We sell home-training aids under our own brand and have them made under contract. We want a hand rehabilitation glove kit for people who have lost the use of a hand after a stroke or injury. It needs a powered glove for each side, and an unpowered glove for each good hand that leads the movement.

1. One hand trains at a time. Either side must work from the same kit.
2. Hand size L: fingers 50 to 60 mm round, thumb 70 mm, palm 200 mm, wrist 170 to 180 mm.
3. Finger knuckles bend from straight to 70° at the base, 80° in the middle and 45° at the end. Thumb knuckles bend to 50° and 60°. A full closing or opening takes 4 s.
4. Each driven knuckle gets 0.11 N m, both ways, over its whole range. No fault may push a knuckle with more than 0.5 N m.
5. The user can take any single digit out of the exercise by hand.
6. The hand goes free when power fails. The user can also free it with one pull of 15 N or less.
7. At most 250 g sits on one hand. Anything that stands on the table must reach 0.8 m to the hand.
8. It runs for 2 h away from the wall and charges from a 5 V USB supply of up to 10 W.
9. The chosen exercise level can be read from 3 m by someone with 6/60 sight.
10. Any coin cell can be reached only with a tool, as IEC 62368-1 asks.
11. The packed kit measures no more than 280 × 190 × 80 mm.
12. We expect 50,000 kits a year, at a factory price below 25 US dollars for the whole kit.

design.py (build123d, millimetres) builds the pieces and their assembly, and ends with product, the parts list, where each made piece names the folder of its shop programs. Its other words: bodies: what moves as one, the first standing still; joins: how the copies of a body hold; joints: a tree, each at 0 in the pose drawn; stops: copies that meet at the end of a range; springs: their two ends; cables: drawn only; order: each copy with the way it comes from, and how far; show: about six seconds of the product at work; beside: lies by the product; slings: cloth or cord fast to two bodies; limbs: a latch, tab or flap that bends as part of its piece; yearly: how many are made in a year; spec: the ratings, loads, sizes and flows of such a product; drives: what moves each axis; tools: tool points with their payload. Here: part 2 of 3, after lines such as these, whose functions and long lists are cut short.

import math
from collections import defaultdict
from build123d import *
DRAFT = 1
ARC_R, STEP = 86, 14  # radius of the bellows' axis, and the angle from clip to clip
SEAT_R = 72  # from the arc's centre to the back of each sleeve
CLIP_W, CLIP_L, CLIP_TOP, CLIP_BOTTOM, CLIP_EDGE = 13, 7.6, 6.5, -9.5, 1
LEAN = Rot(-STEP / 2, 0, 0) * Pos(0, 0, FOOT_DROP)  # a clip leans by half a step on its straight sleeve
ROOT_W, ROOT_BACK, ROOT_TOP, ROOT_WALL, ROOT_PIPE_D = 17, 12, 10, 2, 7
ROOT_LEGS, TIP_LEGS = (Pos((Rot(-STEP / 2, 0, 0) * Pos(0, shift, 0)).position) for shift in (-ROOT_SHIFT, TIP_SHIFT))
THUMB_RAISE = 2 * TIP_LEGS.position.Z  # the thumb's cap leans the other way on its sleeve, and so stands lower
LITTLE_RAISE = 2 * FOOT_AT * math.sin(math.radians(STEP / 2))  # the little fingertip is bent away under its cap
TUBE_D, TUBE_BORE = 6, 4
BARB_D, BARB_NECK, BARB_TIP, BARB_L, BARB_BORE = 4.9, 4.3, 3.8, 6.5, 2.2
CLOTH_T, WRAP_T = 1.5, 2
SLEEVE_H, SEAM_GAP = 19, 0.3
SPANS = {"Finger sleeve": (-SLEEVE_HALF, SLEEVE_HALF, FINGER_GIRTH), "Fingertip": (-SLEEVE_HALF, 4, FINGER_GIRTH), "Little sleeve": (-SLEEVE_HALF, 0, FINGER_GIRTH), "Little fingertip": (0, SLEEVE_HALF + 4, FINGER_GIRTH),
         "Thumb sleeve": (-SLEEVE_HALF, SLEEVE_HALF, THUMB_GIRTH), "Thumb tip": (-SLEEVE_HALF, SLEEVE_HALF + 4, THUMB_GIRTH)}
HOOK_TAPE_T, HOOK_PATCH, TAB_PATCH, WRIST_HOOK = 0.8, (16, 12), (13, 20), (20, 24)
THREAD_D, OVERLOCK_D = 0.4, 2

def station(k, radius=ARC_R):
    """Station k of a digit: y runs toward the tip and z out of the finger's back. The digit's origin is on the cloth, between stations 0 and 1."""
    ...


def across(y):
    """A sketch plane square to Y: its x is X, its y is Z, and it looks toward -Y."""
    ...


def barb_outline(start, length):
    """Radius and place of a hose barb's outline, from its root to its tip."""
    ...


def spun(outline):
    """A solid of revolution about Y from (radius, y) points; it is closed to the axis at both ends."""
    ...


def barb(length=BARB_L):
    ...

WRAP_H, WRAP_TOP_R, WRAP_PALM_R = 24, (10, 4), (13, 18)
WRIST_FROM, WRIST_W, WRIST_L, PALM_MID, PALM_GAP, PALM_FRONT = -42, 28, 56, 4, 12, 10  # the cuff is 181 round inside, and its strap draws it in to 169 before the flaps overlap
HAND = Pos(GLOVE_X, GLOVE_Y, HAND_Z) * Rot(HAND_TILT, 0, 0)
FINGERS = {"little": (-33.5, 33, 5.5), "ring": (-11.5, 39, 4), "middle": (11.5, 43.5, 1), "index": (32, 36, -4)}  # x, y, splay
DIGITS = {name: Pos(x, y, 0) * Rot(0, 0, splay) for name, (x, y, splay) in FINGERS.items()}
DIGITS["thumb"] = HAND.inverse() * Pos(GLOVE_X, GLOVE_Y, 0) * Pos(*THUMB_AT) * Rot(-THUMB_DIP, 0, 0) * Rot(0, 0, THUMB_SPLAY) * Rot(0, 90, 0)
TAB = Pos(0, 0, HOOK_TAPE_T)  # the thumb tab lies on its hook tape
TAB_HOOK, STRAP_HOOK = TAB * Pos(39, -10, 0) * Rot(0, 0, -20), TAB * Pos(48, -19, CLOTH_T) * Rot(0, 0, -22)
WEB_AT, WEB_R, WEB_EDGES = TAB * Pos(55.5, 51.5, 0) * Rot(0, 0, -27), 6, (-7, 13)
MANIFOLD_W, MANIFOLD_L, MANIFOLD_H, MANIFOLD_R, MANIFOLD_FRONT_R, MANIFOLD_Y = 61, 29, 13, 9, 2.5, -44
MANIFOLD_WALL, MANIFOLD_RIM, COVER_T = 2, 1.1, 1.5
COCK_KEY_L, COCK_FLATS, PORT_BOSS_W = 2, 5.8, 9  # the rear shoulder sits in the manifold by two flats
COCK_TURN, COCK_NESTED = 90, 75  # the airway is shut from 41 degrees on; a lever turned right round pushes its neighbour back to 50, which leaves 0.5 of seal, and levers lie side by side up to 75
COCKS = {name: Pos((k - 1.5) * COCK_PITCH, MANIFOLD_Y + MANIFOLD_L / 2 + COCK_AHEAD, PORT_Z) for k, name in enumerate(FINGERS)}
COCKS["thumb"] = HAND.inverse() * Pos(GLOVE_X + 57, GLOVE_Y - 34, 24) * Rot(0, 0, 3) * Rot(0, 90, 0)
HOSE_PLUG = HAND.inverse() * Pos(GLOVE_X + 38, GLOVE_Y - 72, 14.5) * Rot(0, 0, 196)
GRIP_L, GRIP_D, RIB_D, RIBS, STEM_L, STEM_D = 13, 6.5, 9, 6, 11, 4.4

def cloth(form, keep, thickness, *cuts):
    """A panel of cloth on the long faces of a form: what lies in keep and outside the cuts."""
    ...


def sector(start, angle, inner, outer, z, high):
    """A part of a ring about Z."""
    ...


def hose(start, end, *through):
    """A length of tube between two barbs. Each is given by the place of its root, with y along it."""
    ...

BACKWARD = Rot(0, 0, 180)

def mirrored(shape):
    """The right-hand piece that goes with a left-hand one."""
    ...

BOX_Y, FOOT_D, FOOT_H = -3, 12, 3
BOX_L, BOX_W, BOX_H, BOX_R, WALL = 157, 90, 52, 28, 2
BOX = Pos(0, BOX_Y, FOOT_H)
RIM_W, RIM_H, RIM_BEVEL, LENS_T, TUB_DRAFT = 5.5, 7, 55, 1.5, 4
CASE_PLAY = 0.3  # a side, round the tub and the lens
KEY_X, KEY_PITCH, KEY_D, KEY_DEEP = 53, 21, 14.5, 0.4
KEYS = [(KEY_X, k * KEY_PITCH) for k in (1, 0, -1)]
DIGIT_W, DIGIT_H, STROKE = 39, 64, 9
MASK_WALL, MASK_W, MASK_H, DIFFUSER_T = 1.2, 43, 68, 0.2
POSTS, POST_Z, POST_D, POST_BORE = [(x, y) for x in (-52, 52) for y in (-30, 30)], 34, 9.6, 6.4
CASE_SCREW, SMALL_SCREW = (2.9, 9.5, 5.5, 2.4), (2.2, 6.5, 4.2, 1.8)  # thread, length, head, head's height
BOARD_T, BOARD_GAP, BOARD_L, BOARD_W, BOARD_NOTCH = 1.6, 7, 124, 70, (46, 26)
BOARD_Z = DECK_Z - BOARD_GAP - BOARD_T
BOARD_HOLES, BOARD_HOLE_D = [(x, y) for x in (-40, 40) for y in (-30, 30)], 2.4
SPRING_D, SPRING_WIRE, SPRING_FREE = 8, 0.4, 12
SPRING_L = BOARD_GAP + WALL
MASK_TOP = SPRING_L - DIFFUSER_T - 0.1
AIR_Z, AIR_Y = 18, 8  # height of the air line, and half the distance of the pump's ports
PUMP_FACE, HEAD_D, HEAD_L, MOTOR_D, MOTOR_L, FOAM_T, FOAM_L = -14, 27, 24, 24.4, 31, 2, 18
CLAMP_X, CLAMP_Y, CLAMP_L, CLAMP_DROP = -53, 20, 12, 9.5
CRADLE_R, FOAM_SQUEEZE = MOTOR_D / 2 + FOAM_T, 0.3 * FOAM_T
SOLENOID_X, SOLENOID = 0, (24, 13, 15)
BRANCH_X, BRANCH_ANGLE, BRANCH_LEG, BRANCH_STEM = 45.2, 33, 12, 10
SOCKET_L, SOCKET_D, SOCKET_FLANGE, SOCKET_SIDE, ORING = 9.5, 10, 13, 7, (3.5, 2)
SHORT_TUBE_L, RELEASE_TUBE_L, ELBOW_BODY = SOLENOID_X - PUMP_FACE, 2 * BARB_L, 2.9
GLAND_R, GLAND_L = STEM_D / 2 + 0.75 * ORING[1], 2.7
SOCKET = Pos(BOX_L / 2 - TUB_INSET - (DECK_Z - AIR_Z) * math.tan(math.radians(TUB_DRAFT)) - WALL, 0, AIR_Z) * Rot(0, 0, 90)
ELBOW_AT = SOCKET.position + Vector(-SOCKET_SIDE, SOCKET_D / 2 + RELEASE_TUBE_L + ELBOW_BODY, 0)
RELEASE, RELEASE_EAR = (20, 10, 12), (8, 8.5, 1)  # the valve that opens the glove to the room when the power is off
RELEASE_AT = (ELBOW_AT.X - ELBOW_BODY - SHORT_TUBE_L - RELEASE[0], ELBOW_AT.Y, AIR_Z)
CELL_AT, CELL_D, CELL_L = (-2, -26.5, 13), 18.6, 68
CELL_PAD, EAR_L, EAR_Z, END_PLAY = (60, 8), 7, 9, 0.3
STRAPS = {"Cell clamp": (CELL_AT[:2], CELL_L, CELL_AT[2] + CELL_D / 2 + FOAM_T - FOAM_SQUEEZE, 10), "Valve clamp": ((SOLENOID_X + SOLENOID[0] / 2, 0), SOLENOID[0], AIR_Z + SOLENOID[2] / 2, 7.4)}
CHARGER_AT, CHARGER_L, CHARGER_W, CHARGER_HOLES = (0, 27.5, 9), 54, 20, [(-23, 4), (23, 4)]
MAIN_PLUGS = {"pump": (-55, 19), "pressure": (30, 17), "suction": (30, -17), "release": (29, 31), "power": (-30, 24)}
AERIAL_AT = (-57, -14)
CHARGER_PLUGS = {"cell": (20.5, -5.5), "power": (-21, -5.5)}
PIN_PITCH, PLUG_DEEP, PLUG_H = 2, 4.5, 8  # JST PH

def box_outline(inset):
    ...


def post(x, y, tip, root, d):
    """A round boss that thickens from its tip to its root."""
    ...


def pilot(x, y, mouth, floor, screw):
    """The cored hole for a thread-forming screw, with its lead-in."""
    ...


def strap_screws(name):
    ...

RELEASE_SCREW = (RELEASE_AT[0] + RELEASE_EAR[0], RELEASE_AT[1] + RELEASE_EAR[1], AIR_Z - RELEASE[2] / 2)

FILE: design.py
def make_lens():
    """Smoked acrylic, with a shallow well for the finger at each of the three touch keys."""
    with BuildPart() as lens:
        with BuildSketch():
            add(box_outline(RIM_W + CASE_PLAY))
        extrude(amount=LENS_T)
        with BuildSketch(Plane.XY.offset(LENS_T)):
            with Locations(KEYS[0], KEYS[2]):
                Circle(KEY_D / 2)
            with Locations(KEYS[1]):
                RectangleRounded(KEY_D + 1, KEY_D - 0.5, 4.5)
        extrude(amount=-KEY_DEEP, taper=45, mode=Mode.SUBTRACT)
    return lens.part


SEGMENT_X, SEGMENT_Y = (DIGIT_W - STROKE) / 2, (DIGIT_H - STROKE) / 2
SEGMENTS = [(0, y, 0) for y in (SEGMENT_Y, 0, -SEGMENT_Y)] + [(x, y, 90) for x in (-SEGMENT_X, SEGMENT_X) for y in (-SEGMENT_Y / 2, SEGMENT_Y / 2)]


def digit_segments(grow=0.0):
    with BuildSketch() as digit:
        for x, y, turn in SEGMENTS:
            with Locations((x, y)):
                SlotOverall(2 * (SEGMENT_Y / 2 if turn else SEGMENT_X) - 8.2 + 2 * grow, STROKE + 2 * grow, rotation=turn)
    return digit.sketch


def make_light_mask():
    """Seven white shafts, which mix the light of the board's lamps on its way to the diffuser"""
    with BuildPart() as mask:
        with BuildSketch(Plane.XY.offset(MASK_TOP)):
            RectangleRounded(MASK_W, MASK_H, 2)
        extrude(amount=-MASK_WALL - 0.3)
        with BuildSketch():
            add(digit_segments(MASK_WALL - 0.2))
        extrude(amount=MASK_TOP - 1, taper=-DRAFT)
        with BuildSketch(Plane.XY.offset(MASK_TOP)):
            add(digit_segments())
        extrude(amount=-MASK_TOP, taper=DRAFT, mode=Mode.SUBTRACT)
    return mask.part


def make_diffuser():
    """Self-adhesive opal film on the mask, on which each segment shows as an even bar"""
    with BuildPart() as film:
        with BuildSketch():
            RectangleRounded(MASK_W - 1, MASK_H - 1, 1.5)
        extrude(amount=DIFFUSER_T)
    return film.part


def board(outline, holes, thickness=BOARD_T):
    with BuildPart() as bare:
        with BuildSketch():
            add(outline)
            if holes:
                with Locations(*holes):
                    Circle(BOARD_HOLE_D / 2, mode=Mode.SUBTRACT)
        extrude(amount=thickness)
    return bare.part


def make_main_board():
    """Controller, digit, keys, radio and the four power switches"""
    with BuildSketch() as outline:
        Rectangle(BOARD_L, 2 * BOARD_NOTCH[1])
        Rectangle(2 * BOARD_NOTCH[0], BOARD_W)
        fillet(outline.vertices(), 2)
    return board(outline.sketch, BOARD_HOLES)


def make_charger_board():
    """USB-C socket and lithium charger"""
    return board(RectangleRounded(CHARGER_L, CHARGER_W, 2), CHARGER_HOLES)


def make_key_spring():
    with BuildPart() as spring:
        with BuildSketch():
            Circle(SPRING_D / 2)
            Circle(SPRING_D / 2 - SPRING_WIRE, mode=Mode.SUBTRACT)
        extrude(amount=SPRING_L)
    return spring.part


def make_pump_foam():
    """A strip of foam round the motor, against noise"""
    with BuildPart() as foam:
        with BuildSketch(Plane.YZ):
            Circle(CRADLE_R)
            Circle(MOTOR_D / 2, mode=Mode.SUBTRACT)
            with Locations((CRADLE_R, 0)):
                Rectangle(CRADLE_R, 2 * SEAM_GAP, mode=Mode.SUBTRACT)
        extrude(amount=FOAM_L / 2, both=True)
    return foam.part


def make_pump_clamp():
    """Its origin is on the pump's axis; with the tub's ribs it squeezes the foam by 30%"""
    with BuildPart() as clamp:
        with BuildSketch(Plane.YZ):
            with Locations((0, -CLAMP_DROP)):
                Rectangle(2 * CLAMP_Y + 7, WALL, align=(Align.CENTER, Align.MIN))
            for radius, mode in ((CRADLE_R + WALL, Mode.ADD), (CRADLE_R, Mode.SUBTRACT)):
                with Locations((0, -FOAM_SQUEEZE - radius)):
                    SlotCenterToCenter(2 * radius, 2 * radius, rotation=90, mode=mode)
            split(bisect_by=Plane.XZ.offset(CLAMP_DROP), keep=Keep.BOTTOM)
        extrude(amount=CLAMP_L / 2, both=True, taper=DRAFT / 1.5)
        with Locations((0, -CLAMP_Y), (0, CLAMP_Y)):
            Cylinder(BOARD_HOLE_D / 2, 4 * CLAMP_DROP, mode=Mode.SUBTRACT)
    return clamp.part


def strap(name):
    """A bar with two legs, which are the end stops, and two ears. Its origin is on the tub's underside."""
    (x, y), long, high, wide = STRAPS[name]
    leg, ear, top = (long + WALL) / 2 + END_PLAY, EAR_Z + WALL / 2, high + WALL / 2
    end = leg + WALL / 2 + EAR_L
    with BuildPart() as clamp:
        with BuildSketch(Plane.XZ):
            with BuildLine():
                FilletPolyline((-end, ear), (-leg, ear), (-leg, top), (leg, top), (leg, ear), (end, ear), radius=0.75 * WALL)
            trace(line_width=WALL)
        extrude(amount=wide / 2, both=True, taper=DRAFT / 1.5)
        with Locations(*[(at - x, 0, ear) for at, _ in strap_screws(name)]):
            Cylinder(BOARD_HOLE_D / 2, 2 * WALL, mode=Mode.SUBTRACT)
    return clamp.part


def make_cell_clamp():
    """Holds the cell down in its cradle through a foam pad"""
    return strap("Cell clamp")


def make_valve_clamp():
    """Lies along the gap between the two valves, and holds both in their cradle"""
    return strap("Valve clamp")


def make_cell_pad():
    with BuildPart() as pad:
        with BuildSketch():
            RectangleRounded(*CELL_PAD, 1)
        extrude(amount=-FOAM_T)
    return pad.part


SIDE_BARB = Pos(0, SOCKET_SIDE, 0) * Rot(0, 0, -90)


def make_air_socket():
    """Takes the hose plug's stem, and has a side barb for the release valve. Its face is cemented inside the tub, and traps the O-ring.
    Squeezed by a quarter, that presses with 1.8 N a mm and grips the stem with about 7 N against the air's 1.5; a pull on the hose still frees the hand"""
    flange, stop = 1.6, SOCKET_SIDE - 0.4
    with BuildPart() as socket:
        add(spun([(SOCKET_FLANGE / 2, -1), (SOCKET_FLANGE / 2 - 0.05, flange), (SOCKET_D / 2, flange), (SOCKET_D / 2, SOCKET_L), *barb_outline(SOCKET_L, BARB_L)]))
        add(SIDE_BARB * barb(SOCKET_D / 2 + BARB_L))
        split(bisect_by=Plane.XZ.rotated((TUB_DRAFT, 0, 0)), keep=Keep.BOTTOM)
        add(spun([(GLAND_R, -1), (GLAND_R, GLAND_L), (STEM_D / 2 + 0.15, GLAND_L), (STEM_D / 2 + 0.1, stop), (STEM_D / 2 - 0.5, stop), (STEM_D / 2 - 0.55, SOCKET_L - 1),
                  (BARB_BORE / 2, SOCKET_L - 0.6), (BARB_BORE / 2, SOCKET_L + BARB_L)]), mode=Mode.SUBTRACT)
        add(SIDE_BARB * spun([(BARB_BORE / 2, 0), (BARB_BORE / 2, SOCKET_D + BARB_L)]), mode=Mode.SUBTRACT)
    return socket.part


def make_o_ring():
    return Torus((ORING[0] + ORING[1]) / 2, ORING[1] / 2)


TOWARD_X, FROM_X = Rot(0, 0, -90), Rot(0, 0, 90)


def make_pump_head():
    """The three-cup diaphragm head of the bought pump; its origin is on the face with the two ports"""
    with BuildPart() as head:
        with BuildSketch(Plane.YZ):
            Circle(HEAD_D / 2)
        extrude(amount=-HEAD_L)
        chamfer(head.edges().filter_by(GeomType.CIRCLE), 0.8)
        for x in (-5, -11):
            add(Pos(x, 0, 0) * Rot(0, 90, 0) * sector(0, 360, HEAD_D / 2 - 0.4, HEAD_D, 0, 0.5), mode=Mode.SUBTRACT)
        for y in (-AIR_Y, AIR_Y):
            add(Pos(0, y, 0) * TOWARD_X * barb())
            add(Pos(0, y, 0) * TOWARD_X * spun([(BARB_BORE / 2, -4), (BARB_BORE / 2, BARB_L)]), mode=Mode.SUBTRACT)
        with Locations((-6, 0, 0)):
            Cylinder(AIR_Y + 2, 6, rotation=(0, 90, 0), mode=Mode.SUBTRACT)
    return head.part


MOTOR_TAGS = [(2 - HEAD_L - MOTOR_L, y, MOTOR_D / 2 + 1.5) for y in (-3, 3)]


def make_pump_motor():
    with BuildPart() as motor:
        with BuildSketch(Plane.YZ.offset(-HEAD_L)):
            Circle(MOTOR_D / 2)
        extrude(amount=-MOTOR_L)
        chamfer(motor.edges().sort_by(Axis.X)[0], 0.8)
        with Locations(*MOTOR_TAGS):
            Box(2, 0.5, 3, align=(Align.CENTER, Align.CENTER, Align.MAX))
    return motor.part


SOLENOID_TAGS = [(SOLENOID[0] - 5, y, SOLENOID[2] / 2 + 1.5) for y in (-2, 2)]


def make_solenoid_valve():
    """A bought three-way valve: the pump's port at x = 0, the glove's at the far end, and the vent on top"""
    long, wide, high = SOLENOID
    with BuildPart() as valve:
        Box(long, wide, high, align=(Align.MIN, Align.CENTER, Align.CENTER))
        with Locations((8, 0, 0)):
            Box(long - 9.5, wide, high - 2.4, align=(Align.MIN, Align.CENTER, Align.CENTER), mode=Mode.SUBTRACT)
        add(TOWARD_X * spun([(wide / 2 - 0.6, 1), (wide / 2 - 0.6, long - 1)]))
        add([FROM_X * barb(), Pos(long, 0, 0) * TOWARD_X * barb()])
        with Locations((4, 0, high / 2)):
            Cylinder(2, 7)
            Cylinder(BARB_BORE / 2, 7, mode=Mode.SUBTRACT)
        with Locations(*SOLENOID_TAGS):
            Box(2, 0.5, 2, align=(Align.CENTER, Align.CENTER, Align.MAX))
        add(TOWARD_X * spun([(BARB_BORE / 2, -BARB_L), (BARB_BORE / 2, long + BARB_L)]), mode=Mode.SUBTRACT)
    return valve.part


RELEASE_TAGS = [(RELEASE[0] - 5, y, RELEASE[2] / 2 + 1.5) for y in (-2, 2)]


def make_release_valve():
    """A bought two-way valve that is open without current: its barb at the far end, its outlet at x = 0, and an ear for one screw"""
    (long, wide, high), (x, y, thick) = RELEASE, RELEASE_EAR
    with BuildPart() as valve:
        Box(long, wide, high, align=(Align.MIN, Align.CENTER, Align.CENTER))
        with Locations((1, 0, 0)):
            Box(long - 5, wide, high - 2 * thick, align=(Align.MIN, Align.CENTER, Align.CENTER), mode=Mode.SUBTRACT)
        add([TOWARD_X * spun([(wide / 2 - 0.6, 0.5), (wide / 2 - 0.6, long - 1)]), Pos(long, 0, 0) * TOWARD_X * barb()])
        with BuildSketch(Plane.XY.offset(-high / 2)):
            with Locations((x, y / 2)):
                SlotCenterToCenter(y, 6, rotation=90)
            with Locations((x, y)):
                Circle(BOARD_HOLE_D / 2, mode=Mode.SUBTRACT)
        extrude(amount=thick)
        with Locations(*RELEASE_TAGS):
            Box(2, 0.5, 2, align=(Align.CENTER, Align.CENTER, Align.MAX))
        add(TOWARD_X * spun([(BARB_BORE / 2, 0), (BARB_BORE / 2, long + BARB_L)]), mode=Mode.SUBTRACT)
    return valve.part


BRANCH_LEGS = [(Rot(0, 0, 90 - BRANCH_ANGLE), BRANCH_LEG), (Rot(0, 0, 90 + BRANCH_ANGLE), BRANCH_LEG), (TOWARD_X, BRANCH_STEM)]


def fitting(legs):
    """A bought barbed connector. legs: the turn and the length of each."""
    with BuildPart() as body:
        add([turn * barb(long) for turn, long in legs])
        Cylinder(BARB_D / 2 + 0.4, BARB_D + 0.8)
        add([turn * spun([(BARB_BORE / 2, 0), (BARB_BORE / 2, long)]) for turn, long in legs], mode=Mode.SUBTRACT)
        Cylinder(BARB_BORE / 2 + 0.2, BARB_BORE + 0.4, mode=Mode.SUBTRACT)
    return body.part


def make_y_piece():
    return fitting(BRANCH_LEGS)


def make_elbow():
    """Turns the vent line to the release valve, so that both its tubes lie straight"""
    return fitting([(turn, ELBOW_BODY + BARB_L) for turn in (BACKWARD, FROM_X)])


def straight_tube(long):
    with BuildPart() as tube:
        with BuildSketch(Plane.YZ):
            Circle(TUBE_D / 2)
            Circle(TUBE_BORE / 2, mode=Mode.SUBTRACT)
        extrude(amount=long)
    return tube.part


def make_valve_tube():
    return hose(Pos(SOLENOID_X + SOLENOID[0], AIR_Y, 0) * TOWARD_X, Pos(BRANCH_X, 0, 0) * BRANCH_LEGS[0][0] * Pos(0, BRANCH_LEG - BARB_L, 0))


def make_cell():
    with BuildPart() as cell:
        Cylinder(CELL_D / 2, CELL_L, rotation=(0, 90, 0))
        fillet(cell.edges().filter_by(GeomType.CIRCLE), 1)
    return cell.part


def connector(ways):
    """A JST PH socket with its keyed plug in it"""
    long = PIN_PITCH * (ways + 1)
    with BuildPart() as plug:
        Box(long, PLUG_DEEP, PLUG_H - 2, align=(Align.CENTER, Align.CENTER, Align.MIN))
        Box(long - 1, PLUG_DEEP - 1, PLUG_H, align=(Align.CENTER, Align.CENTER, Align.MIN))
        with Locations((0, PLUG_DEEP / 2, 2)):
            Box(1.2, 0.8, PLUG_H, align=(Align.CENTER, Align.CENTER, Align.MIN), mode=Mode.SUBTRACT)
    return plug.part


def screw(d, long, head, high):
    with BuildPart() as pan:
        with BuildSketch(Plane.XZ):
            Polygon((0, -long), (0.1 * d, -long), (d / 2, 0.8 * d - long), (d / 2, 0), (head / 2, 0), (head / 2, 0.58 * high), (head / 3, high), (0, high), align=None)
        revolve(axis=Axis.Z)
        with Locations((0, 0, high)):
            Box(0.55 * head, 0.5, high, mode=Mode.SUBTRACT)
            Box(0.5, 0.55 * head, high, mode=Mode.SUBTRACT)
    return pan.part


def make_rubber_foot():
    with BuildPart() as foot:
        Cone(0.42 * FOOT_D, FOOT_D / 2, FOOT_H, align=(Align.CENTER, Align.CENTER, Align.MAX))
    return foot.part


# Mirror glove, lying palm up. Its frame lies on the table, under its middle.
MITT_X, MITT_Y, MITT_W, MITT_L = -53, 122, 82, 108
MITT_H, MITT_R = 30, 8
MITT = Pos(MITT_X, MITT_Y, 0)
BINDING_T, BINDING_W = 1, 5
PALM_Z = BINDING_T + MITT_H
SLITS, SLIT_W, SLIT_L = (-22, 0, 22), 6, 20
MITT_SEAM = SLITS[2] / 2  # on the back of the hand
BAND_AT, BAND_L, BAND_W = (-2, 17), 65, 26
STALL_AT, STALL_L, STALL_W = Pos(0.5, 2, 0) * Rot(0, 0, 47), 42, 28
STALL_ON_PALM = Pos(0, 0, PALM_Z - CLOTH_T / 3) * STALL_AT  # its seam draws it into the cloth
STALL_H, STALL_R, STALL_RISE = 19, 8.5, 35
SENSOR_L, SENSOR_W, SENSOR_H, SENSOR_WALL, KEY_WINDOW = 68, 24, 9.5, 1.2, (48, 19)
SENSOR_PLAY, LOOP_T, LOOP_L, LOOP_HEM = 0.3, 1, 36, 3
SENSOR_BOARD, SENSOR_BOARD_Z, SWITCH_X, SWITCH_H = (53, 20.8, 1), 2.2, 2, 2.5
WELL_D, WELL_DEEP, WELL_POST_D, WELL_POST_H, LID_BOSS_D, RETAINER = 4.6, 1.9, 7, 3.3, 4.6, (4.8, 0.5)  # the two screws that shut the cell in
SENSOR_SCREWS = [way * (SENSOR_BOARD[0] / 2 + SENSOR_PLAY + WELL_POST_D / 2) for way in (-1, 1)]
BOARD_PADS = [(x, y) for x in (-25, 25) for y in (-9.6, 9.6)]
TONGUE, TONGUE_W, TONGUE_GAP, TONGUE_TURN = (-16, 12), 13, 1.2, 1  # its root and tip, and its turn until the pip is on the switch
KEY_BOSS = (18, 11)  # stands as high as the palm's cloth is thick, so that a flat finger presses it
STALL_BACK = Pos(0, -STALL_L, 0) * Rot(STALL_RISE, 0, 0)  # in the stall's back, where that meets the palm


def stall_body(inset=0.0):
    """The room that the thumb stall takes. It rises from the palm, z = 0, to its mouth at y = 0."""
    with BuildPart() as body:
        with BuildSketch(Plane(STALL_BACK * Plane.XZ.location)):
            with Locations((0, -STALL_H / 2)):
                RectangleRounded(STALL_W - 2 * inset, STALL_H - 2 * inset, STALL_R - inset)
        extrude(amount=2 * STALL_L, both=True)
    return body.part


def make_thumb_stall():
    """A free tube with its seam underneath, sewn to the palm only round its root."""
    with BuildPart() as outline:
        Box(2 * STALL_L, 2 * STALL_L, 2 * STALL_L, align=(Align.CENTER, Align.MAX, Align.MIN))
        with Locations(STALL_BACK * Pos(0, 0, -STALL_H)):
            Box(SEAM_GAP, 4 * STALL_L, STALL_H, mode=Mode.SUBTRACT)
    return cloth(stall_body(), outline.part, CLOTH_T)


def mitt():
    """One panel round the hand, slit between the fingers, with a hole for the thumb and a window for the sensor's key."""
    thumb_hole = STALL_AT * section(stall_body(CLOTH_T), Plane.XY)
    with BuildPart() as hand:
        with BuildSketch(Plane.XZ):
            RectangleRounded(MITT_W, MITT_H, MITT_R)
        extrude(amount=MITT_L, both=True)
    with BuildPart() as outline:
        with BuildSketch():
            Rectangle(2 * MITT_W, MITT_L)
            with Locations(*[(x, MITT_L / 2) for x in SLITS]):
                SlotOverall(2 * SLIT_L, SLIT_W, rotation=90, mode=Mode.SUBTRACT)
        extrude(amount=MITT_H, both=True)
        with BuildSketch():
            add(thumb_hole)
            with Locations(BAND_AT):
                RectangleRounded(*KEY_WINDOW, 4)
        extrude(amount=MITT_H, mode=Mode.SUBTRACT)
        with Locations((MITT_SEAM, 0, -MITT_H / 2)):
            Box(SEAM_GAP, MITT_L, MITT_H, mode=Mode.SUBTRACT)
    return cloth(hand.part, outline.part, CLOTH_T)


def make_left_mitt():
    return mitt()


def make_right_mitt():
    return mirrored(mitt())


def make_cuff_binding():
    with BuildPart() as binding:
        with BuildSketch(Plane.XZ):
            RectangleRounded(MITT_W + 2 * BINDING_T, MITT_H + 2 * BINDING_T, MITT_R + BINDING_T)
            RectangleRounded(MITT_W, MITT_H, MITT_R, mode=Mode.SUBTRACT)
            with Locations((MITT_SEAM, -MITT_H / 2)):
                Rectangle(SEAM_GAP, MITT_H, mode=Mode.SUBTRACT)
        extrude(amount=BINDING_W / 2, both=True)
    return binding.part


def make_finger_gusset():
    """Folded into the slit between two fingers, whose edges it lines."""
    with BuildPart() as gusset:
        with BuildSketch():
            SlotOverall(2 * SLIT_L, SLIT_W, rotation=90)
            SlotOverall(2 * (SLIT_L - CLOTH_T), SLIT_W - 2 * CLOTH_T, rotation=90, mode=Mode.SUBTRACT)
            split(bisect_by=Plane.XZ)
        extrude(amount=MITT_H / 2, both=True)
    return gusset.part


def make_sensor_strap():
    """An elastic loop inside the palm, open at both ends: it is stretched aside to take the sensor out for a new cell"""
    half, hem, floor = SENSOR_W / 2 + 1.5 * LOOP_T, LOOP_T / 2, SENSOR_H + LOOP_T / 2
    with BuildPart() as strap:
        with BuildSketch(Plane.YZ):
            with BuildLine():
                FilletPolyline((-half - LOOP_HEM, hem), (-half, hem), (-half, floor), (half, floor), (half, hem), (half + LOOP_HEM, hem), radius=1.5 * LOOP_T)
            trace(line_width=LOOP_T)
        extrude(amount=LOOP_L / 2, both=True)
    return strap.part


def make_palm_band():
    """Covers the sensor's key."""
    with BuildPart() as band:
        with BuildSketch():
            RectangleRounded(BAND_L, BAND_W, 1.5)
        extrude(amount=CLOTH_T)
    return band.part


def make_sensor_tray():
    """The board lies on three ribs, between the two wells of the lid's screws. The elastic loop sits between two ridges underneath"""
    top = SENSOR_H - SENSOR_WALL
    with BuildPart() as tray:
        with BuildSketch(Plane.XY.offset(top)):
            RectangleRounded(SENSOR_L, SENSOR_W, 4)
        extrude(amount=-top, taper=DRAFT / 1.5)
        with BuildSketch(Plane.XY.offset(top)):
            RectangleRounded(SENSOR_L - 2 * SENSOR_WALL, SENSOR_W - 2 * SENSOR_WALL, 4 - SENSOR_WALL)
        extrude(amount=SENSOR_WALL - top, taper=DRAFT / 1.5, mode=Mode.SUBTRACT)
        with Locations(*[(x, 0, SENSOR_WALL) for x in (-22, SWITCH_X, 22)]):
            Box(1, SENSOR_BOARD[1] - 3, SENSOR_BOARD_Z - SENSOR_WALL, align=(Align.CENTER, Align.CENTER, Align.MIN))
        for x in SENSOR_SCREWS:
            add(post(x, 0, WELL_POST_H, 0.5, WELL_POST_D))
            add(post(x, 0, WELL_DEEP, -1, WELL_D), mode=Mode.SUBTRACT)
            with Locations((x, 0, WELL_POST_H)):
                Hole(BOARD_HOLE_D / 2, WELL_POST_H)
        with BuildSketch():
            with GridLocations(LOOP_L + 2 * SENSOR_PLAY + SENSOR_WALL, 0, 2, 1):
                SlotOverall(SENSOR_W - 6, SENSOR_WALL, rotation=90)
        extrude(amount=-LOOP_T, taper=5 * DRAFT)
    return tray.part


def make_sensor_lid():
    """Two screws hold it, so that the coin cell is reached only with a tool. Four pins locate it and keep the board down.
    The fingers press the boss on its tongue, and the pip under that presses the switch"""
    under = SENSOR_H - SENSOR_WALL
    room, tip = under - SENSOR_BOARD_Z - SENSOR_BOARD[2], WELL_POST_H + RETAINER[1] - under
    with BuildPart() as lid:
        with BuildSketch():
            RectangleRounded(SENSOR_L, SENSOR_W, 4)
            for grow, mode in ((TONGUE_GAP, Mode.SUBTRACT), (0, Mode.ADD)):
                with Locations((TONGUE[0], 0)):
                    Rectangle(TONGUE[1] - TONGUE[0] + grow, TONGUE_W + 2 * grow, align=(Align.MIN, Align.CENTER), mode=mode)
        extrude(amount=SENSOR_WALL)
        for x in SENSOR_SCREWS:
            add(post(x, 0, tip, 0.5, LID_BOSS_D))
            add(pilot(x, 0, tip, SENSOR_WALL / 2, SMALL_SCREW), mode=Mode.SUBTRACT)
        with BuildSketch(Plane.XY.offset(SENSOR_WALL)):
            with Locations((SWITCH_X, 0)):
                RectangleRounded(*KEY_BOSS, 3)
        extrude(amount=CLOTH_T, taper=30)
        add([post(SWITCH_X, 0, SWITCH_H + 0.4 - room, 0.5, 2.8), *(post(x, y, 0.15 - room, 0.5, 1.8) for x, y in BOARD_PADS)])
    return lid.part


def make_retaining_washer():
    """Grips its screw's thread inside the tray, and keeps the screw captive when the lid is off"""
    with BuildPart() as washer:
        with BuildSketch():
            Circle(RETAINER[0] / 2)
            Circle(SMALL_SCREW[0] / 2 - 0.025, mode=Mode.SUBTRACT)
        extrude(amount=RETAINER[1])
    return washer.part


def make_sensor_board():
    """Switch, coin cell and radio transmitter"""
    return board(RectangleRounded(*SENSOR_BOARD[:2], 2), [], SENSOR_BOARD[2])


# What lies with the kit
CARD_AT, CARD = (-182, -200), (75, 110, 0.5)
CARTON_AT, CARTON_L, CARTON_W, CARTON_T = (104, -168), 252, 168, 1.5
CARTON_H = 70
CORD_D = 3.6
USB_A, USB_A_GRIP, USB_C, USB_C_GRIP = (12, 4.5, 12, 0.5), (16, 8, 22), (8.25, 2.4, 6.65, 1.15), (12, 6.5, 20)  # shells to the USB standard
USB_A_AT, USB_C_AT = Pos(-100, -147, USB_A_GRIP[1] / 2) * Rot(0, 0, 18), Pos(-71, -148, USB_C_GRIP[1] / 2) * Rot(0, 0, -8)
RELIEF_L, RELIEF_SLOTS = 8, (2, 4.5)


def make_card():
    with BuildPart() as card:
        with BuildSketch():
            RectangleRounded(*CARD[:2], 0.6)
        extrude(amount=CARD[2])
    return card.part


def make_carton():
    """A folding mailer: front, floor, back, lid and tuck in one run, and two side walls that roll over inward."""
    t, x, y, high = CARTON_T, CARTON_L / 2, CARTON_W / 2, CARTON_H
    lid_half = x - 4 * t - 0.5
    with BuildPart() as carton:
        with BuildSketch(Plane.YZ):
            with BuildLine():
                FilletPolyline((2 * t - y, high - 5), (2 * t - y, t / 2), (y - t / 2, t / 2), (y - t / 2, high - t / 2), (t / 2 - y, high - t / 2), (t / 2 - y, 4), radius=1.5 * t)
            trace(line_width=t)
        extrude(amount=lid_half, both=True)
        for way in (-1, 1):
            with BuildSketch(Plane.XZ):
                with BuildLine():
                    FilletPolyline((way * (lid_half - 1), t / 2), (way * (x - t / 2), t / 2), (way * (x - t / 2), high - 2 * t), radius=1.5 * t)
                    ThreePointArc((way * (x - t / 2), high - 2 * t), (way * (x - 2 * t), high - t / 2), (way * (x - 3.5 * t), high - 2 * t))
                    Line((way * (x - 3.5 * t), high - 2 * t), (way * (x - 3.5 * t), 2 * t))
                trace(line_width=t)
            extrude(amount=y - 4 * t, both=True)
    return carton.part


def usb_shell(wide, high, long, radius):
    with BuildPart() as shell:
        with BuildSketch(Plane.XZ):
            RectangleRounded(wide, high, radius)
        extrude(amount=-long)
        with BuildSketch(across(long)):
            RectangleRounded(wide - 0.6, high - 0.6, radius - 0.3)
        extrude(amount=long - 2, mode=Mode.SUBTRACT)
        if wide == USB_A[0]:
            with Locations((-2.8, long - 6.2, high / 2), (2.8, long - 6.2, high / 2)):
                Box(2.3, 2.3, 1, mode=Mode.SUBTRACT)
    return shell.part


def usb_grip(wide, high, long):
    with BuildPart() as grip:
        with BuildSketch(Plane.XZ):
            RectangleRounded(wide, high, 0.35 * high)
        extrude(amount=long)
        fillet(grip.faces().sort_by(Axis.Y)[0].edges(), 1.5)
        add(spun([(CORD_D / 2 + 0.5, -long - RELIEF_L), (CORD_D / 2 + 1.1, 1 - long)]))
        with Locations(*[(x, -long - y, 0) for x in (-CORD_D, CORD_D) for y in RELIEF_SLOTS]):
            Box(CORD_D, 1, high, mode=Mode.SUBTRACT)
    return grip.part


# The kit, copy by copy
places, bodies = defaultdict(list), defaultdict(list)
joins, joints, stops, drives, air_springs, slings, limbs, order, cables, flows, loose = ([] for _ in range(11))
SIDES = ("left", "right")
UP, DOWN = (0, 0, 1), (0, 0, -1)
TURNED_OVER = Rot(0, 180, 0)

# Flexion of each knuckle: the whole range from the straight digit, and how far it is bent as drawn
BENT = 2 * STEP
FINGER_KNUCKLES = {"base": (70, BENT), "middle": (80, BENT), "end": (45, BENT)}
KNUCKLES = {"little": {**FINGER_KNUCKLES, "end": (45, STEP)}, "ring": FINGER_KNUCKLES, "middle": FINGER_KNUCKLES, "index": FINGER_KNUCKLES, "thumb": {"base": (50, BENT), "end": (60, BENT)}}
THUMB_SPREAD, SPREAD_AXIS = 44, (3, -4, -3)
SPREAD_AT = DIGITS["thumb"] * station(0) * Pos(0, -ROOT_BACK - BARB_L / 2, 0)
# The sleeve beyond each knuckle: its piece, its place, and the station of the first clip or cap on it
LONG_SLEEVES = [(piece, station(k + 0.5, SEAT_R), k) for piece, k in (("Finger sleeve", 2), ("Finger sleeve", 4), ("Fingertip", 6))]
SLEEVES = {"little": [LONG_SLEEVES[0], ("Little sleeve", station(4.5, SEAT_R), 4), ("Little fingertip", station(4.5, SEAT_R) * Rot(-STEP, 0, 0), 5)],
           "ring": LONG_SLEEVES, "middle": LONG_SLEEVES, "index": LONG_SLEEVES, "thumb": [("Thumb sleeve", station(2.5, SEAT_R), 2), ("Thumb tip", station(4.5, SEAT_R), 4)]}
TIP_FEET = {"thumb": ("Thumb foot", THUMB_RAISE), "little": ("Little foot", LITTLE_RAISE)}
# The clip behind a knuckle rocks on its short foot until the two bellows beside it push alike: by this share of the knuckle's turn toward the fist, and toward the straight digit
ROCK_SHUT, ROCK_OPEN = 0.58, 0.3
# A glove holds 26 ml when open and 72 when shut; in a stroke of 4 s the pump takes it to +100 or -60 kPa.
AIR_BAR, RATED_NM, PEAK_NM, STROKE_S = 1, 0.11, 0.18, 4


def put(piece, place, body="frame"):
    places[piece].append(place)
    bodies[body].append(name := f"{piece}-{len(places[piece])}")
    return name


def other_side(place):
    """Where the mirror image of a piece stands on the right."""
    p = Plane(place)
    return Plane((-p.origin.X, p.origin.Y, p.origin.Z), (p.x_dir.X, -p.x_dir.Y, -p.x_dir.Z), (-p.z_dir.X, p.z_dir.Y, p.z_dir.Z)).location


def point(place, x=0.0, y=0.0, z=0.0):
    return [round(v, 3) for v in (place * Pos(x, y, z)).position]


def way(place, x=0.0, y=0.0, z=0.0):
    return [round(v, 5) for v in (place * Pos(x, y, z)).position - place.position]


def step(copies, direction, travel=20):
    return {"put": copies if isinstance(copies, list) else [copies], "from": direction, "travel": travel}


def threaded(copy):
    """A soft tube is bent into place by hand and stretched over its barbs."""
    return {"put": [copy], "in_place": "threaded"}


def overlock(piece, place, body, first):
    """The overlocked seam along each shoulder of a sleeve rides higher at the root, where the fingers lie close; the thumb's lies on its inner side. It is drawn as a cord"""
    start, end, (wide, radius) = SPANS[piece]
    reach, inner = radius + OVERLOCK_D / 2, "Thumb" in piece
    ends = ((start + 1.5, 50 if first else 25), (end - (2 * CLOTH_T if "tip" in piece else 1.5), 25))
    if inner:
        ends = ((start + 4, -25), (end - 4, -25))
    for hand in (-1, 1):
        a, b = (Vector(hand * (wide / 2 - radius + reach * math.cos(math.radians(up))), y, reach * math.sin(math.radians(up)) - (SLEEVE_H - radius if inner else radius)) for y, up in ends)
        cables.append({"d": OVERLOCK_D, "finish": "#1c46d2 fabric", "through": [[body, point(place, *p), way(place, *(b - a).normalized())] for p in (a, b)]})


def stitches(place, line, finish):
    """A line of stitches on a piece of the left glove, and its mirror image on the right. line: places and headings."""
    for flip in (1, -1):
        sided = lambda v: [flip * v[0], v[1], v[2]]
        cables.append({"d": THREAD_D, "finish": finish, "through": [["frame", sided(point(place * Pos(0, 0, THREAD_D / 2), *p)), sided(way(place, *heading))] for p, heading in line]})


def round_corners(*corners):
    runs = [(Vector(a), Vector(b), (Vector(b) - Vector(a)).normalized()) for a, b in zip(corners, corners[1:])]
    return [(p, heading) for a, b, heading in runs for p in (a + heading * 4 * THREAD_D, b - heading * 4 * THREAD_D)]


def box_stitch(wide, long):
    x, y = wide / 2, long / 2
    line = round_corners((-x, -y), (x, -y), (x, y), (-x, y), (-x, -y))
    return line + line[:1]


def u_stitch(radius, long):
    return [((-radius, 0), (0, -1)), ((-radius, -long), (0, -1)), ((0, -long - radius), (1, 0)), ((radius, -long), (0, 1)), ((radius, 0), (0, 1))]


def zigzag():
    """Runs slantwise over the web strap, and round its turn."""
    line = []
    for k, s in enumerate(range(-9, 7, 3)):
        turn = max(s, 0) / WEB_R
        line.append(((2 - 0.6 * s + (-1) ** k, min(s, 0) + WEB_R * math.sin(turn), WEB_R * (math.cos(turn) - 1)), (-0.6, math.cos(turn), -math.sin(turn))))
    return line

def rock(turn):
    return round(turn * (ROCK_SHUT if turn > 0 else ROCK_OPEN), 1)


def lay_digit(side, digit, at, first_link, back):
    """One actuator on its sleeves. back: the cloth under its first two feet, and the cloth that its first sleeve is sewn to. Gives the steps that sew it and those that fit its actuator."""
    sleeves, knuckles = SLEEVES[digit], KNUCKLES[digit]
    last = 6 if sleeves is LONG_SLEEVES else 5
    links = [first_link, *(f"{side} {digit} {name} link" for name in knuckles)]
    link_of = lambda k: sum(k >= first for _, _, first in sleeves)
    cloths = [put(piece, at * place, link) for (piece, place, _), link in zip(sleeves, links[1:])]
    # The body that carries each station: its link, or a rocker of its own
    carriers = [f"{side} {digit} {list(knuckles)[k // 2]} rocker" if k % 2 and k < last else links[link_of(k)] for k in range(last + 1)]
    holders, folds, chain, feet = [], [], [], defaultdict(list)
    for k, carrier in enumerate(carriers):
        place, link = at * station(k), links[link_of(k)]
        piece, legs = ("Root block", ROOT_LEGS) if k == 0 else ("Tip cap", TIP_LEGS) if k == last else ("Clip", Location())
        sole, raised = TIP_FEET[digit] if k == last == 5 else ("Foot" if piece == "Clip" else "Anchor foot", 0)
        on_cloth = place * legs * (Location() if k % 2 and sole != "Little foot" else BACKWARD) * (LEAN * Pos(0, 0, raised)).inverse()
        holders.append(put(piece, place, carrier))
        pad = put(sole, on_cloth, carrier)
        feet[link_of(k)].append(step(pad, way(on_cloth, z=1), 6))
        joins.extend([[holders[k], pad, "snap"], [pad, cloths[link_of(k) - 1] if link_of(k) else back[k], "sew"]])
        if carrier != link:
            whole, bent = list(knuckles.values())[k // 2]
            joints.append({"name": carrier.removesuffix("er"), "type": "hinge", "on": link, "moves": carrier, "at": point(on_cloth), "axis": way(place, x=-1), "range": [rock(-bent), rock(whole - bent)],
                           "flexes": pad, "holds_by": "load", "lifted": True})
        if k:
            folds.append(put("Bellows", at * station(k - 0.5), carriers[k - 1]))
            chain.extend([step(folds[-1], way(at * station(k - 1), y=1), 6), step(holders[k], way(place, y=1), 6)])
            joins.extend([folds[-1], holders[end], "glue"] for end in (k - 1, k) if carriers[end] == carriers[k - 1])
            if carrier != carriers[k - 1]:
                air_springs.append({"copy": folds[-1], "from": [carriers[k - 1], point(at * station(k - 1), y=CLIP_L / 4)], "to": [carrier, point(place, y=-CLIP_L / 4)]})
    panels = []
    for j, (name, (whole, bent)) in enumerate(knuckles.items()):
        piece, place, first = sleeves[j]
        joint, pivot = f"{side} {digit} {name}", at * place * Pos(0, SPANS[piece][0], 0) * Rot(bent / 2, 0, 0) * Pos(0, 0, -SLEEVE_H / 2)
        # The glove is worn, clear of the table, and bends about the wearer's knuckles at the root end of each sleeve, halfway down. Its back is sewn to the length of the resting hand:
        # to the fist, the 20 mm of free cloth round the rocking clip's foot stretch by 9 mm at most.
        joints.append({"name": joint, "type": "hinge", "on": links[j], "moves": links[j + 1], "at": point(pivot), "axis": way(pivot, x=-1), "range": [-bent, whole - bent], "flexes": cloths[j], "lifted": True})
        if digit in ("thumb", "index"):
            joints[-1]["after"] = {f"{side} thumb spread": THUMB_SPREAD}
        drives.append({"joint": joint, "by": [folds[(first - 1) // 2 * 2], cloths[j]], "rated": RATED_NM, "peak": PEAK_NM, "speed": round(whole / STROKE_S)})
        joins.append([cloths[j], cloths[j - 1] if j else back[2], "sew"])
        overlock(piece, at * place, links[j + 1], j == 0)
        panels.extend([step(cloths[j], way(at * place, y=1), 6), *feet[j + 1]])
    # A digit's panels are seamed end to end while they lie open and flat, and its feet are sewn on 5 mm from these seams; one seam underneath then shuts it.
    sewing = [{"group": f"{side} {digit} sleeve", "steps": panels}, step(f"@{side} {digit} sleeve", way(at * station(2.5), y=1), 25)]
    # The actuator is cemented on the bench from root to tip and tested for leaks; its holders are then snapped into the feet.
    fitting = [{"group": f"{side} {digit} actuator", "steps": [{"put": [holders[0]]}, *chain]}, step(f"@{side} {digit} actuator", way(at * station(last / 2), z=1), 30)]
    return feet[0], sewing, fitting, holders[0], point(at * station(last), y=-CLIP_L / 3)


def lay_glove(side):
    at = (lambda place: HAND * place) if side == "left" else (lambda place: other_side(HAND * place))
    flat = Location() if side == "left" else TURNED_OVER
    hand, Side, thumb_link = at(Location()), side.capitalize(), f"{side} thumb root link"
    above, below = way(hand, z=1), way(hand, z=-1)
    wrap = put(f"{Side} wrap", hand)
    panel = put("Knuckle panel", at(Pos(0, 0, -CLOTH_T / 2)) * flat)
    palm = Pos(PALM_MID, WRIST_FROM + WRIST_W / 2, -WRAP_H)
    wrist = put("Wrist strap", at(palm) * (Location() if side == "left" else Rot(0, 0, 180)))
    wrist_hook = put("Wrist hook", at(palm * Pos((WRIST_HOOK[0] - WRIST_L) / 2 + 2, 0, -HOOK_TAPE_T)))
    root = put(f"{Side} thumb root", at(DIGITS["thumb"]), thumb_link)
    x, y, z = SPREAD_AXIS
    joints.append({"name": f"{side} thumb spread", "type": "hinge", "on": "frame", "moves": thumb_link, "at": point(at(SPREAD_AT)), "axis": way(hand, x, y, z) if side == "left" else way(hand, x, -y, -z),
                   "range": [0, THUMB_SPREAD], "flexes": f"{Side} thumb tube-1", "holds_by": "hand", "lifted": True})
    slings.append([root, "frame", thumb_link])
    # Each strap is sewn at one end only. The hook tape under its other end catches in the looped face of the cloth beneath, and peels off.
    joins.extend([[cloth, wrap, "sew"] for cloth in (panel, wrist, root)] + [[wrist_hook, wrist, "sew"]])
    order.extend([step(wrap, UP), step(panel, above), step(root, way(at(DIGITS["thumb"]), z=1)), {"group": f"{side} wrist", "steps": [{"put": [wrist]}, step(wrist_hook, above, 5)]}, step(f"@{side} wrist", below)])
    blocks, tips, pads, sleeves, actuators = {}, {}, [], [], []
    for digit in ("thumb", *FINGERS):
        link, back = (thumb_link, (root, root, root)) if digit == "thumb" else ("frame", (wrap, wrap if digit == "little" else panel, panel))
        feet, sewing, fitting, blocks[digit], tips[digit] = lay_digit(side, digit, at(DIGITS[digit]), link, back)
        pads, sleeves, actuators = pads + feet, sleeves + sewing, actuators + fitting
    tab, tab_hook = put("Thumb tab", at(TAB * Pos(0, 0, CLOTH_T / 2)) * flat), put("Tab hook", at(TAB_HOOK * Pos(0, 0, -HOOK_TAPE_T)))
    web = put(f"{Side} web strap", at(WEB_AT))
    order.extend([*pads, *sleeves, {"group": f"{side} tab", "steps": [{"put": [tab]}, step(tab_hook, below, 5)]}, step(f"@{side} tab", above), {"put": [web], "in_place": "threaded"}, *actuators])
    manifold = Pos(0, MANIFOLD_Y, 0)
    base, cover, label = put("Manifold base", at(manifold)), put("Manifold cover", at(manifold * Pos(0, 0, MANIFOLD_H - COVER_T))), put("Label", at(manifold * Pos(0, 0, MANIFOLD_H)))
    joins.extend([[web, wrap, "sew"], [tab_hook, tab, "sew"], [web, tab, "sew"], [base, wrap, "glue"], [cover, base, "weld"], [label, cover, "glue"]])
    order.extend([{"group": f"{side} manifold", "steps": [{"put": [base]}, step(cover, above), step(label, above)]}, step(f"@{side} manifold", above)])
    plug = put("Hose plug", at(HOSE_PLUG))
    for digit, place in COCKS.items():
        cock, joint = at(place), f"{side} {digit} cock"
        body, liner, lever, tube = put("Cock body", cock), put("Cock liner", cock), put("Cock lever", cock, f"{joint} lever"), put(f"{Side} {digit} tube", hand)
        joints.append({"name": joint, "type": "hinge", "on": "frame", "moves": f"{joint} lever", "at": point(cock), "axis": way(cock, z=1), "range": [0, COCK_TURN], "holds_by": [lever, liner]})
        stops.extend({"joint": joint, "at": end, "between": [lever, body]} for end in (0, COCK_TURN))
        joins.extend([[lever, body, "snap"], [liner, body, "press"], [tube, body, "press"], [tube, blocks[digit], "press"]])
        out = COCK_KEY_L + BARB_L + 0.5
        order.extend([{"group": joint, "steps": [step(body, UP), step(liner, way(cock, z=1), 12), step(lever, way(cock, z=1), 15)]},
                      step(f"@{joint}", way(cock, z=1), 20) if digit == "thumb" else {"put": [f"@{joint}"], "path": [way(cock, y=out), way(cock, y=out, z=25)]}, threaded(tube)])
        flows.append({"of": "air", "bar": AIR_BAR, "in": point(at(HOSE_PLUG), y=GRIP_L + STEM_L - 1), "out": tips[digit], "open": {joint: 0}, "shut": {joint: COCK_NESTED}, "bore": 1.8})
        if digit != "thumb":
            joins.append([body, base, "glue"])
    loop, supply = put(f"{Side} thumb loop", hand), put(f"{Side} supply hose", hand)
    band, band_hook = put(f"{Side} cross strap", hand), put("Hook patch", at(STRAP_HOOK))
    joins.extend([[loop, base, "press"], [loop, body, "press"], [supply, base, "press"], [supply, plug, "press"], [band, wrap, "sew"], [band_hook, band, "sew"]])
    # The cross strap is wound round the hand's edge and over the tubes, on to its hook patch.
    order.extend([threaded(loop), threaded(supply), step(plug, way(at(HOSE_PLUG), y=1), 10), step(band_hook, above, 5), {"put": [band], "in_place": "wound"}])
    loose.append(wrap)


def on_charger(name):
    return Pos(CHARGER_AT) * Pos(*CHARGER_PLUGS[name], BOARD_T)


def under_board(name):
    return Pos(*MAIN_PLUGS[name], BOARD_Z) * TURNED_OVER


def lay_box():
    at = lambda x, y, z: BOX * Pos(x, y, z)
    tub = put("Tub", BOX)
    socket, ring = put("Air socket", BOX * SOCKET), put("O-ring", BOX * SOCKET * Pos(0, GLAND_L / 2, 0) * Rot(90, 0, 0))
    head, motor, foam = put("Pump head", at(PUMP_FACE, 0, AIR_Z)), put("Pump motor", at(PUMP_FACE, 0, AIR_Z)), put("Pump foam", at(CLAMP_X, 0, AIR_Z))
    clamp = put("Pump clamp", at(CLAMP_X, 0, AIR_Z))
    clamp_screws = [put("Small screw", at(CLAMP_X, y, AIR_Z - CLAMP_DROP + WALL)) for y in (-CLAMP_Y, CLAMP_Y)]
    valves = [put(piece, at(SOLENOID_X, y, AIR_Z)) for piece, y in (("Suction valve", -AIR_Y), ("Pressure valve", AIR_Y))]
    pump_tubes = [put("Short tube", at(PUMP_FACE, y, AIR_Z)) for y in (-AIR_Y, AIR_Y)]
    valve_tubes = [put("Valve tube", at(0, 0, AIR_Z) * Rot(turn, 0, 0)) for turn in (180, 0)]
    branch, outlet = put("Y-piece", at(BRANCH_X, 0, AIR_Z)), put("Short tube", BOX * SOCKET * Pos(0, SOCKET_L, 0) * FROM_X)
    release, elbow = put("Release valve", at(*RELEASE_AT)), put("Elbow", at(*ELBOW_AT))
    release_tubes = [put("Release tube", BOX * SOCKET * Pos(SOCKET_D / 2, SOCKET_SIDE, 0)), put("Short tube", at(*RELEASE_AT) * Pos(RELEASE[0], 0, 0))]
    cell, charger = put("Cell", at(*CELL_AT)), put("Charger board", at(*CHARGER_AT))
    cell_clamp, valve_clamp = (put(name, at(*middle, 0)) for name, (middle, *_) in STRAPS.items())
    cell_pad = put("Cell pad", at(*CELL_AT[:2], STRAPS["Cell clamp"][2]))
    clamp_screws += [put("Small screw", at(x, y, EAR_Z + WALL)) for name in STRAPS for x, y in strap_screws(name)] + [put("Small screw", at(*RELEASE_SCREW) * Pos(0, 0, RELEASE_EAR[2]))]
    charger_screws = [put("Small screw", at(*CHARGER_AT) * Pos(x, y, BOARD_T)) for x, y in CHARGER_HOLES]
    charger_plugs = [put("Cell plug" if name == "cell" else "Lead plug", BOX * on_charger(name)) for name in CHARGER_PLUGS]
    frame, lens, main = put("Rim frame", BOX), put("Lens", at(0, 0, BOX_H - LENS_T)), put("Main board", at(0, 0, BOARD_Z))
    mask, springs = put("Light mask", at(0, 0, BOARD_Z + BOARD_T)), [put("Key spring", at(x, y, BOARD_Z + BOARD_T)) for x, y in KEYS]
    film = put("Diffuser", at(0, 0, BOARD_Z + BOARD_T + MASK_TOP))
    main_plugs = [put("Lead plug", BOX * under_board(name)) for name in MAIN_PLUGS]
    main_screws = [put("Small screw", at(x, y, BOARD_Z) * TURNED_OVER) for x, y in BOARD_HOLES]
    case_screws = [put("Case screw", at(x, y, POST_Z - WALL) * TURNED_OVER) for x, y in POSTS]
    feet = [put("Rubber foot", at(x, y, 0)) for x, y in POSTS]
    # Socket and lens are bonded; film, foam, pad and feet are self-adhesive.
    joins.extend([[socket, tub, "glue"], [lens, frame, "glue"], [film, mask, "glue"], [foam, motor, "glue"], [cell_pad, cell_clamp, "glue"]])
    joins.extend([[outlet, branch, "press"], [outlet, socket, "press"], *([tube, end, "press"] for tube, far in zip(release_tubes, (socket, release)) for end in (elbow, far))])
    flows.append({"of": "air", "bar": AIR_BAR, "in": point(BOX * SOCKET, y=3), "out": point(at(*RELEASE_AT), RELEASE[0]), "bore": 1.8})
    for valve, before, after in zip(valves, pump_tubes, valve_tubes):
        joins.extend([[before, head, "press"], [before, valve, "press"], [after, valve, "press"], [after, branch, "press"]])
        flows.append({"of": "air", "bar": AIR_BAR, "in": point(places["Short tube"][pump_tubes.index(before)], 3), "out": point(BOX * SOCKET, y=3), "bore": 1.8})
    joins.extend([[plug, charger, "solder"] for plug in charger_plugs] + [[part, main, "solder"] for part in main_plugs + springs] + [[foot, tub, "glue"] for foot in feet])
    along, back, behind = (1, 0, 0), (-1, 0, 0), (0, 1, 0)
    order.extend([
        {"put": [tub]},
        {"group": "air line", "steps": [{"put": [head, motor]}, {"put": [foam], "in_place": "wound"}, step(pump_tubes, along, 10), step(valves, along, 10), threaded(valve_tubes[0]), threaded(valve_tubes[1]),
                                        step(branch, along, 12), step(outlet, along, 10), step(socket, along, 10), step(ring, along, 6),
                                        step(release_tubes[0], behind, 10), step(elbow, behind, 10), step(release_tubes[1], back, 10), step(release, back, 10)]},
        step("@air line", UP, 50), step(cell, UP, 50),
        {"group": "cell clamp", "steps": [{"put": [cell_clamp]}, step(cell_pad, DOWN)]}, step("@cell clamp", UP, 50), step([clamp, valve_clamp], UP, 50), step(clamp_screws, UP, 50),
        {"group": "charger", "steps": [{"put": [charger]}, step(charger_plugs, UP)]}, step("@charger", UP, 50), step(charger_screws, UP, 50),
        {"group": "top", "steps": [{"put": [main]}, step(main_plugs, DOWN), step(springs, UP), step(frame, UP), step(main_screws, DOWN), step(mask, UP), step(film, UP), step(lens, UP)]},
        step("@top", UP, 30), step(case_screws, DOWN, 45), step(feet, DOWN, 5)])


def lay_mirror_glove(side):
    at = (lambda place: MITT * place) if side == "left" else (lambda place: other_side(MITT * place))
    middle, sensor = Pos(0, 0, BINDING_T + MITT_H / 2), Pos(0, BAND_AT[1], PALM_Z - CLOTH_T - SENSOR_H)
    body, binding = put(f"{side.capitalize()} mitt", at(middle)), put("Cuff binding", at(middle * Pos(0, (BINDING_W - MITT_L) / 2, 0)))
    gussets = [put("Finger gusset", at(middle * Pos(x, MITT_L / 2, 0))) for x in SLITS]
    stall, band = put("Thumb stall", at(STALL_ON_PALM)), put("Palm band", at(Pos(*BAND_AT, PALM_Z)))
    loop = put("Sensor strap", at(sensor * Pos(0, 0, SENSOR_H) * TURNED_OVER))
    tray, card, lid = (put(piece, at(sensor * Pos(0, 0, z))) for piece, z in (("Sensor tray", 0), ("Sensor board", SENSOR_BOARD_Z), ("Sensor lid", SENSOR_H - SENSOR_WALL)))
    screws = [put("Small screw", at(sensor * Pos(x, 0, WELL_DEEP) * TURNED_OVER)) for x in SENSOR_SCREWS]
    washers = [put("Retaining washer", at(sensor * Pos(x, 0, WELL_POST_H))) for x in SENSOR_SCREWS]
    joins.extend([[cloth, body, "sew"] for cloth in (binding, stall, band, loop, *gussets)] + [[washer, held, "press"] for washer, held in zip(washers, screws)])
    out = MITT_L / 2 + BAND_AT[1] + SENSOR_W / 2 + 2 * LOOP_T + LOOP_HEM
    order.extend([step(body, UP), step(band, UP), step(stall, UP), step(gussets, (0, 1, 0), 25), step(binding, (0, -1, 0), 8),
                  {"group": f"{side} sensor", "steps": [{"put": [tray]}, step(card, UP), step(washers, UP), step(lid, UP), step(screws, DOWN), step(loop, DOWN)]}, {"put": [f"@{side} sensor"], "path": [[0, 0, -2 * CLOTH_T], [0, -out, -2 * CLOTH_T]]}])
    loose.extend([body, binding])
    half, root = (TONGUE_W + TONGUE_GAP) / 2, places["Sensor lid"][-1] * Pos(TONGUE[0], 0, SENSOR_WALL / 2)
    limbs.append({"name": f"{side} palm key", "of": lid, "box": [[TONGUE[0], -half, SENSOR_BOARD_Z - SENSOR_H + SENSOR_WALL], [TONGUE[1] + TONGUE_GAP / 2, half, 2 * SENSOR_WALL + CLOTH_T]], "at": point(root), "axis": way(root, y=1), "range": [0, TONGUE_TURN]})


def lay_the_rest():
    things = [put("Card", Pos(*CARD_AT, 0)), put("Carton", Pos(*CARTON_AT, 0))]
    order.append(step(list(things), UP, 80))
    for kind, place in (("A", USB_A_AT), ("C", USB_C_AT)):
        grip, shell = put(f"USB-{kind} grip", place), put(f"USB-{kind} shell", place)
        order.append(step([grip, shell], UP))
        things.append(grip)
    loose.extend(things)


lay_box()
for side in SIDES:
    lay_glove(side)
    lay_mirror_glove(side)
lay_the_rest()
NAVY_THREAD = "#10257c fabric"
BLACK_THREAD = "#0c0c0d fabric"
stitches(HAND * Pos(0, 0, HOOK_TAPE_T + CLOTH_T) * STRAP_HOOK * Pos(1, 0, 0), box_stitch(9, 10), NAVY_THREAD)
stitches(HAND * TAB_HOOK * Pos(0, 0, CLOTH_T), box_stitch(TAB_PATCH[0] - 1, TAB_PATCH[1] - 1), NAVY_THREAD)
stitches(HAND * WEB_AT * Pos(0, 0, 2 * CLOTH_T), zigzag(), NAVY_THREAD)
stitches(MITT * Pos(*BAND_AT, PALM_Z + CLOTH_T), box_stitch(BAND_L - 3, BAND_W - 3), BLACK_THREAD)
stitches(MITT * Pos(0, (BINDING_W - MITT_L) / 2, PALM_Z + BINDING_T), round_corners((MITT_R - MITT_W / 2, 1), (MITT_W / 2 - MITT_R, 1)), BLACK_THREAD)
# The seams of the mirror glove's gussets, of its side and of its thumb stall
for x in SLITS:
    stitches(MITT * Pos(x, MITT_L / 2, PALM_Z), u_stitch(SLIT_W / 2 + 0.6, SLIT_L - SLIT_W / 2), BLACK_THREAD)
stitches(MITT * Pos(MITT_W / 2 - MITT_R, 0, PALM_Z - MITT_R) * Rot(0, 35, 0) * Pos(0, 0, MITT_R), round_corners((0, BINDING_W - MITT_L / 2), (0, MITT_L / 2)), BLACK_THREAD)
stitches(MITT * STALL_ON_PALM * STALL_BACK * Pos(STALL_R - STALL_W / 2, 0, -STALL_R) * Rot(0, -45, 0) * Pos(0, 0, STALL_R), round_corners((0, 4), (0, STALL_L + 6)), BLACK_THREAD)


def pins(plug, ways):
    """Where the wires leave a plug, from pin 1, which is plus; and the way in which they leave."""
    return [(plug * Pos((k - (ways - 1) / 2) * PIN_PITCH, 0, PLUG_H)).position for k in range(ways)], Vector(way(plug, z=1))


def tags(place, spots):
    return [(place * Pos(spot)).position for spot in spots], Vector(UP)


def leads(finishes, start, end, *through):
    """Wires side by side inside the box, each from its own pin or tag to its own. The flat lead twists on its way as far as that needs"""
    (first, leaving), (last, entering) = start, end
    line = [(first[0] + first[-1]) / 2, *map(Vector, through), (last[0] + last[-1]) / 2]
    headings = [leaving, *((b - a).normalized() for a, b in zip(line, line[2:])), -entering]
    sides = [(first[-1] - first[0]).normalized()]
    for heading in headings[1:]:
        sides.append((sides[-1] - heading * sides[-1].dot(heading)).normalized())
    twist = sides[-1].get_signed_angle(last[-1] - last[0], headings[-1])
    sides = [side.rotate(Axis((0, 0, 0), heading), twist * k / (len(line) - 1)) for k, (side, heading) in enumerate(zip(sides, headings))]
    for k, finish in enumerate(finishes):
        aside = (k - (len(finishes) - 1) / 2) * (LEAD_D + 0.2)
        points = [first[k], *(p + side * aside for p, side in zip(line[1:-1], sides[1:])), last[k]]
        cables.append({"d": LEAD_D, "finish": finish, "through": [["frame", point(BOX, *p), list(heading)] for p, heading in zip(points, headings)]})


# Supply rails and their loads:
#   5 V from a USB charger of up to 2 A, by the white cable to the charger board's USB-C socket; it charges the cell at 0.8 A.
#   3.7 V, 2 A from the protected cell, by a three-core lead (plus, thermistor, minus) to the charger board and its 3 A fuse, and by a pair to the main board's J1 and its 2 A fuse.
#     Pump motor, 0.9 A (1.8 A at the start): Q1, a pair from J2.  Pressure valve, 0.19 A: Q2, a pair from J3.  Suction valve, 0.19 A: Q3, a pair from J4.  Release valve, 0.11 A: Q4, a pair from J5.
#     With pressure and suction valve on, the pump draws from the case and feeds the glove: the hand closes. With both off, it draws from the glove: the hand opens.
#     The pump stalls within a tenth of +100 and -60 kPa, and that limits the force however many cocks are open.
#     The release valve is shut only while it has current. The power key, a flat cell or the controller's watchdog drops Q1 to Q4, and the glove vents, from pressure or from vacuum.
#     Controller, digit (14 lamps of 4.7 mA), keys, buzzer and receiver, 85 mA: on the main board. Its aerial is a quarter wave of stiff insulated wire, 165 mm, tucked behind a screw post along the tub's front wall.
#   3 V from a CR2032 in each mirror glove: 4 uA at rest, and 10 mA for 0.1 s each time that the fist closes or opens. The powered gloves have no wires.
# Each lead to the main board lies in a loop, so that the top can be held 60 mm above the tub while it is plugged in.
LEAD_D, PAIR = 1.2, ("red plastic", "black plastic")
leads(PAIR, tags(Pos(PUMP_FACE, 0, AIR_Z), MOTOR_TAGS), pins(under_board("pump"), 2),
      (-66, -6, 37), (-60, -17, 32), (-45, -19, 30), (-31, -15, 32), (-26, -2, 35), (-32, 11, 34), (-42, 18, 26), (-51, 19, 25))
for name, y in (("pressure", 1), ("suction", -1)):
    leads(PAIR, tags(Pos(SOLENOID_X, y * AIR_Y, AIR_Z), SOLENOID_TAGS), pins(under_board(name), 2),
          (24, 6 * y, 32), (40, 3 * y, 30), (61, 3 * y, 28), (68, 9 * y, 28), (61, 14 * y, 28), (44, 11 * y, 28), (34, 14 * y, 27))
leads(PAIR, tags(Pos(RELEASE_AT), RELEASE_TAGS), pins(under_board("release"), 2),
      (50, 20, 32), (62, 20, 35), (69, 8, 35), (66, -4, 35), (56, -2, 35), (46, 12, 35), (40, 24, 32), (34, 31, 26))
leads(PAIR, pins(on_charger("power"), 2), pins(under_board("power"), 2),
      (-16, 22, 25), (5, 22, 26), (11, 28, 26), (5, 34, 26), (-28, 34, 25), (-38, 31, 22), (-35, 25, 23))
CELL_WIRES = [Vector(CELL_AT) + Vector(CELL_L / 2, 6.5, k * 1.4) for k in (1, 0, -1)], Vector(1, 0, 0)
leads(("red plastic", "yellow plastic", "black plastic"), CELL_WIRES, pins(on_charger("cell"), 3),
      (39, -16, 11), (42, -6, 8), (39, 6, 7), (30, 9, 8), (26.2, 14, 14), (25.6, 18, 22), (23, 21, 25))
AERIAL = [(*AERIAL_AT, BOARD_Z), (-54, -19, 36.5), (-44, -23, 36), (-35, -36, 36), (0, -37, 36), (45, -37.5, 36), (62, -34, 36), (71, -21, 36), (72.5, -6, 36)]
bearings = [DOWN, *((Vector(b) - Vector(a)).normalized() for a, b in zip(AERIAL, [*AERIAL[2:], AERIAL[-1]]))]
cables.append({"d": LEAD_D, "finish": "white plastic", "through": [["frame", point(BOX, *p), list(heading)] for p, heading in zip(AERIAL, bearings)]})
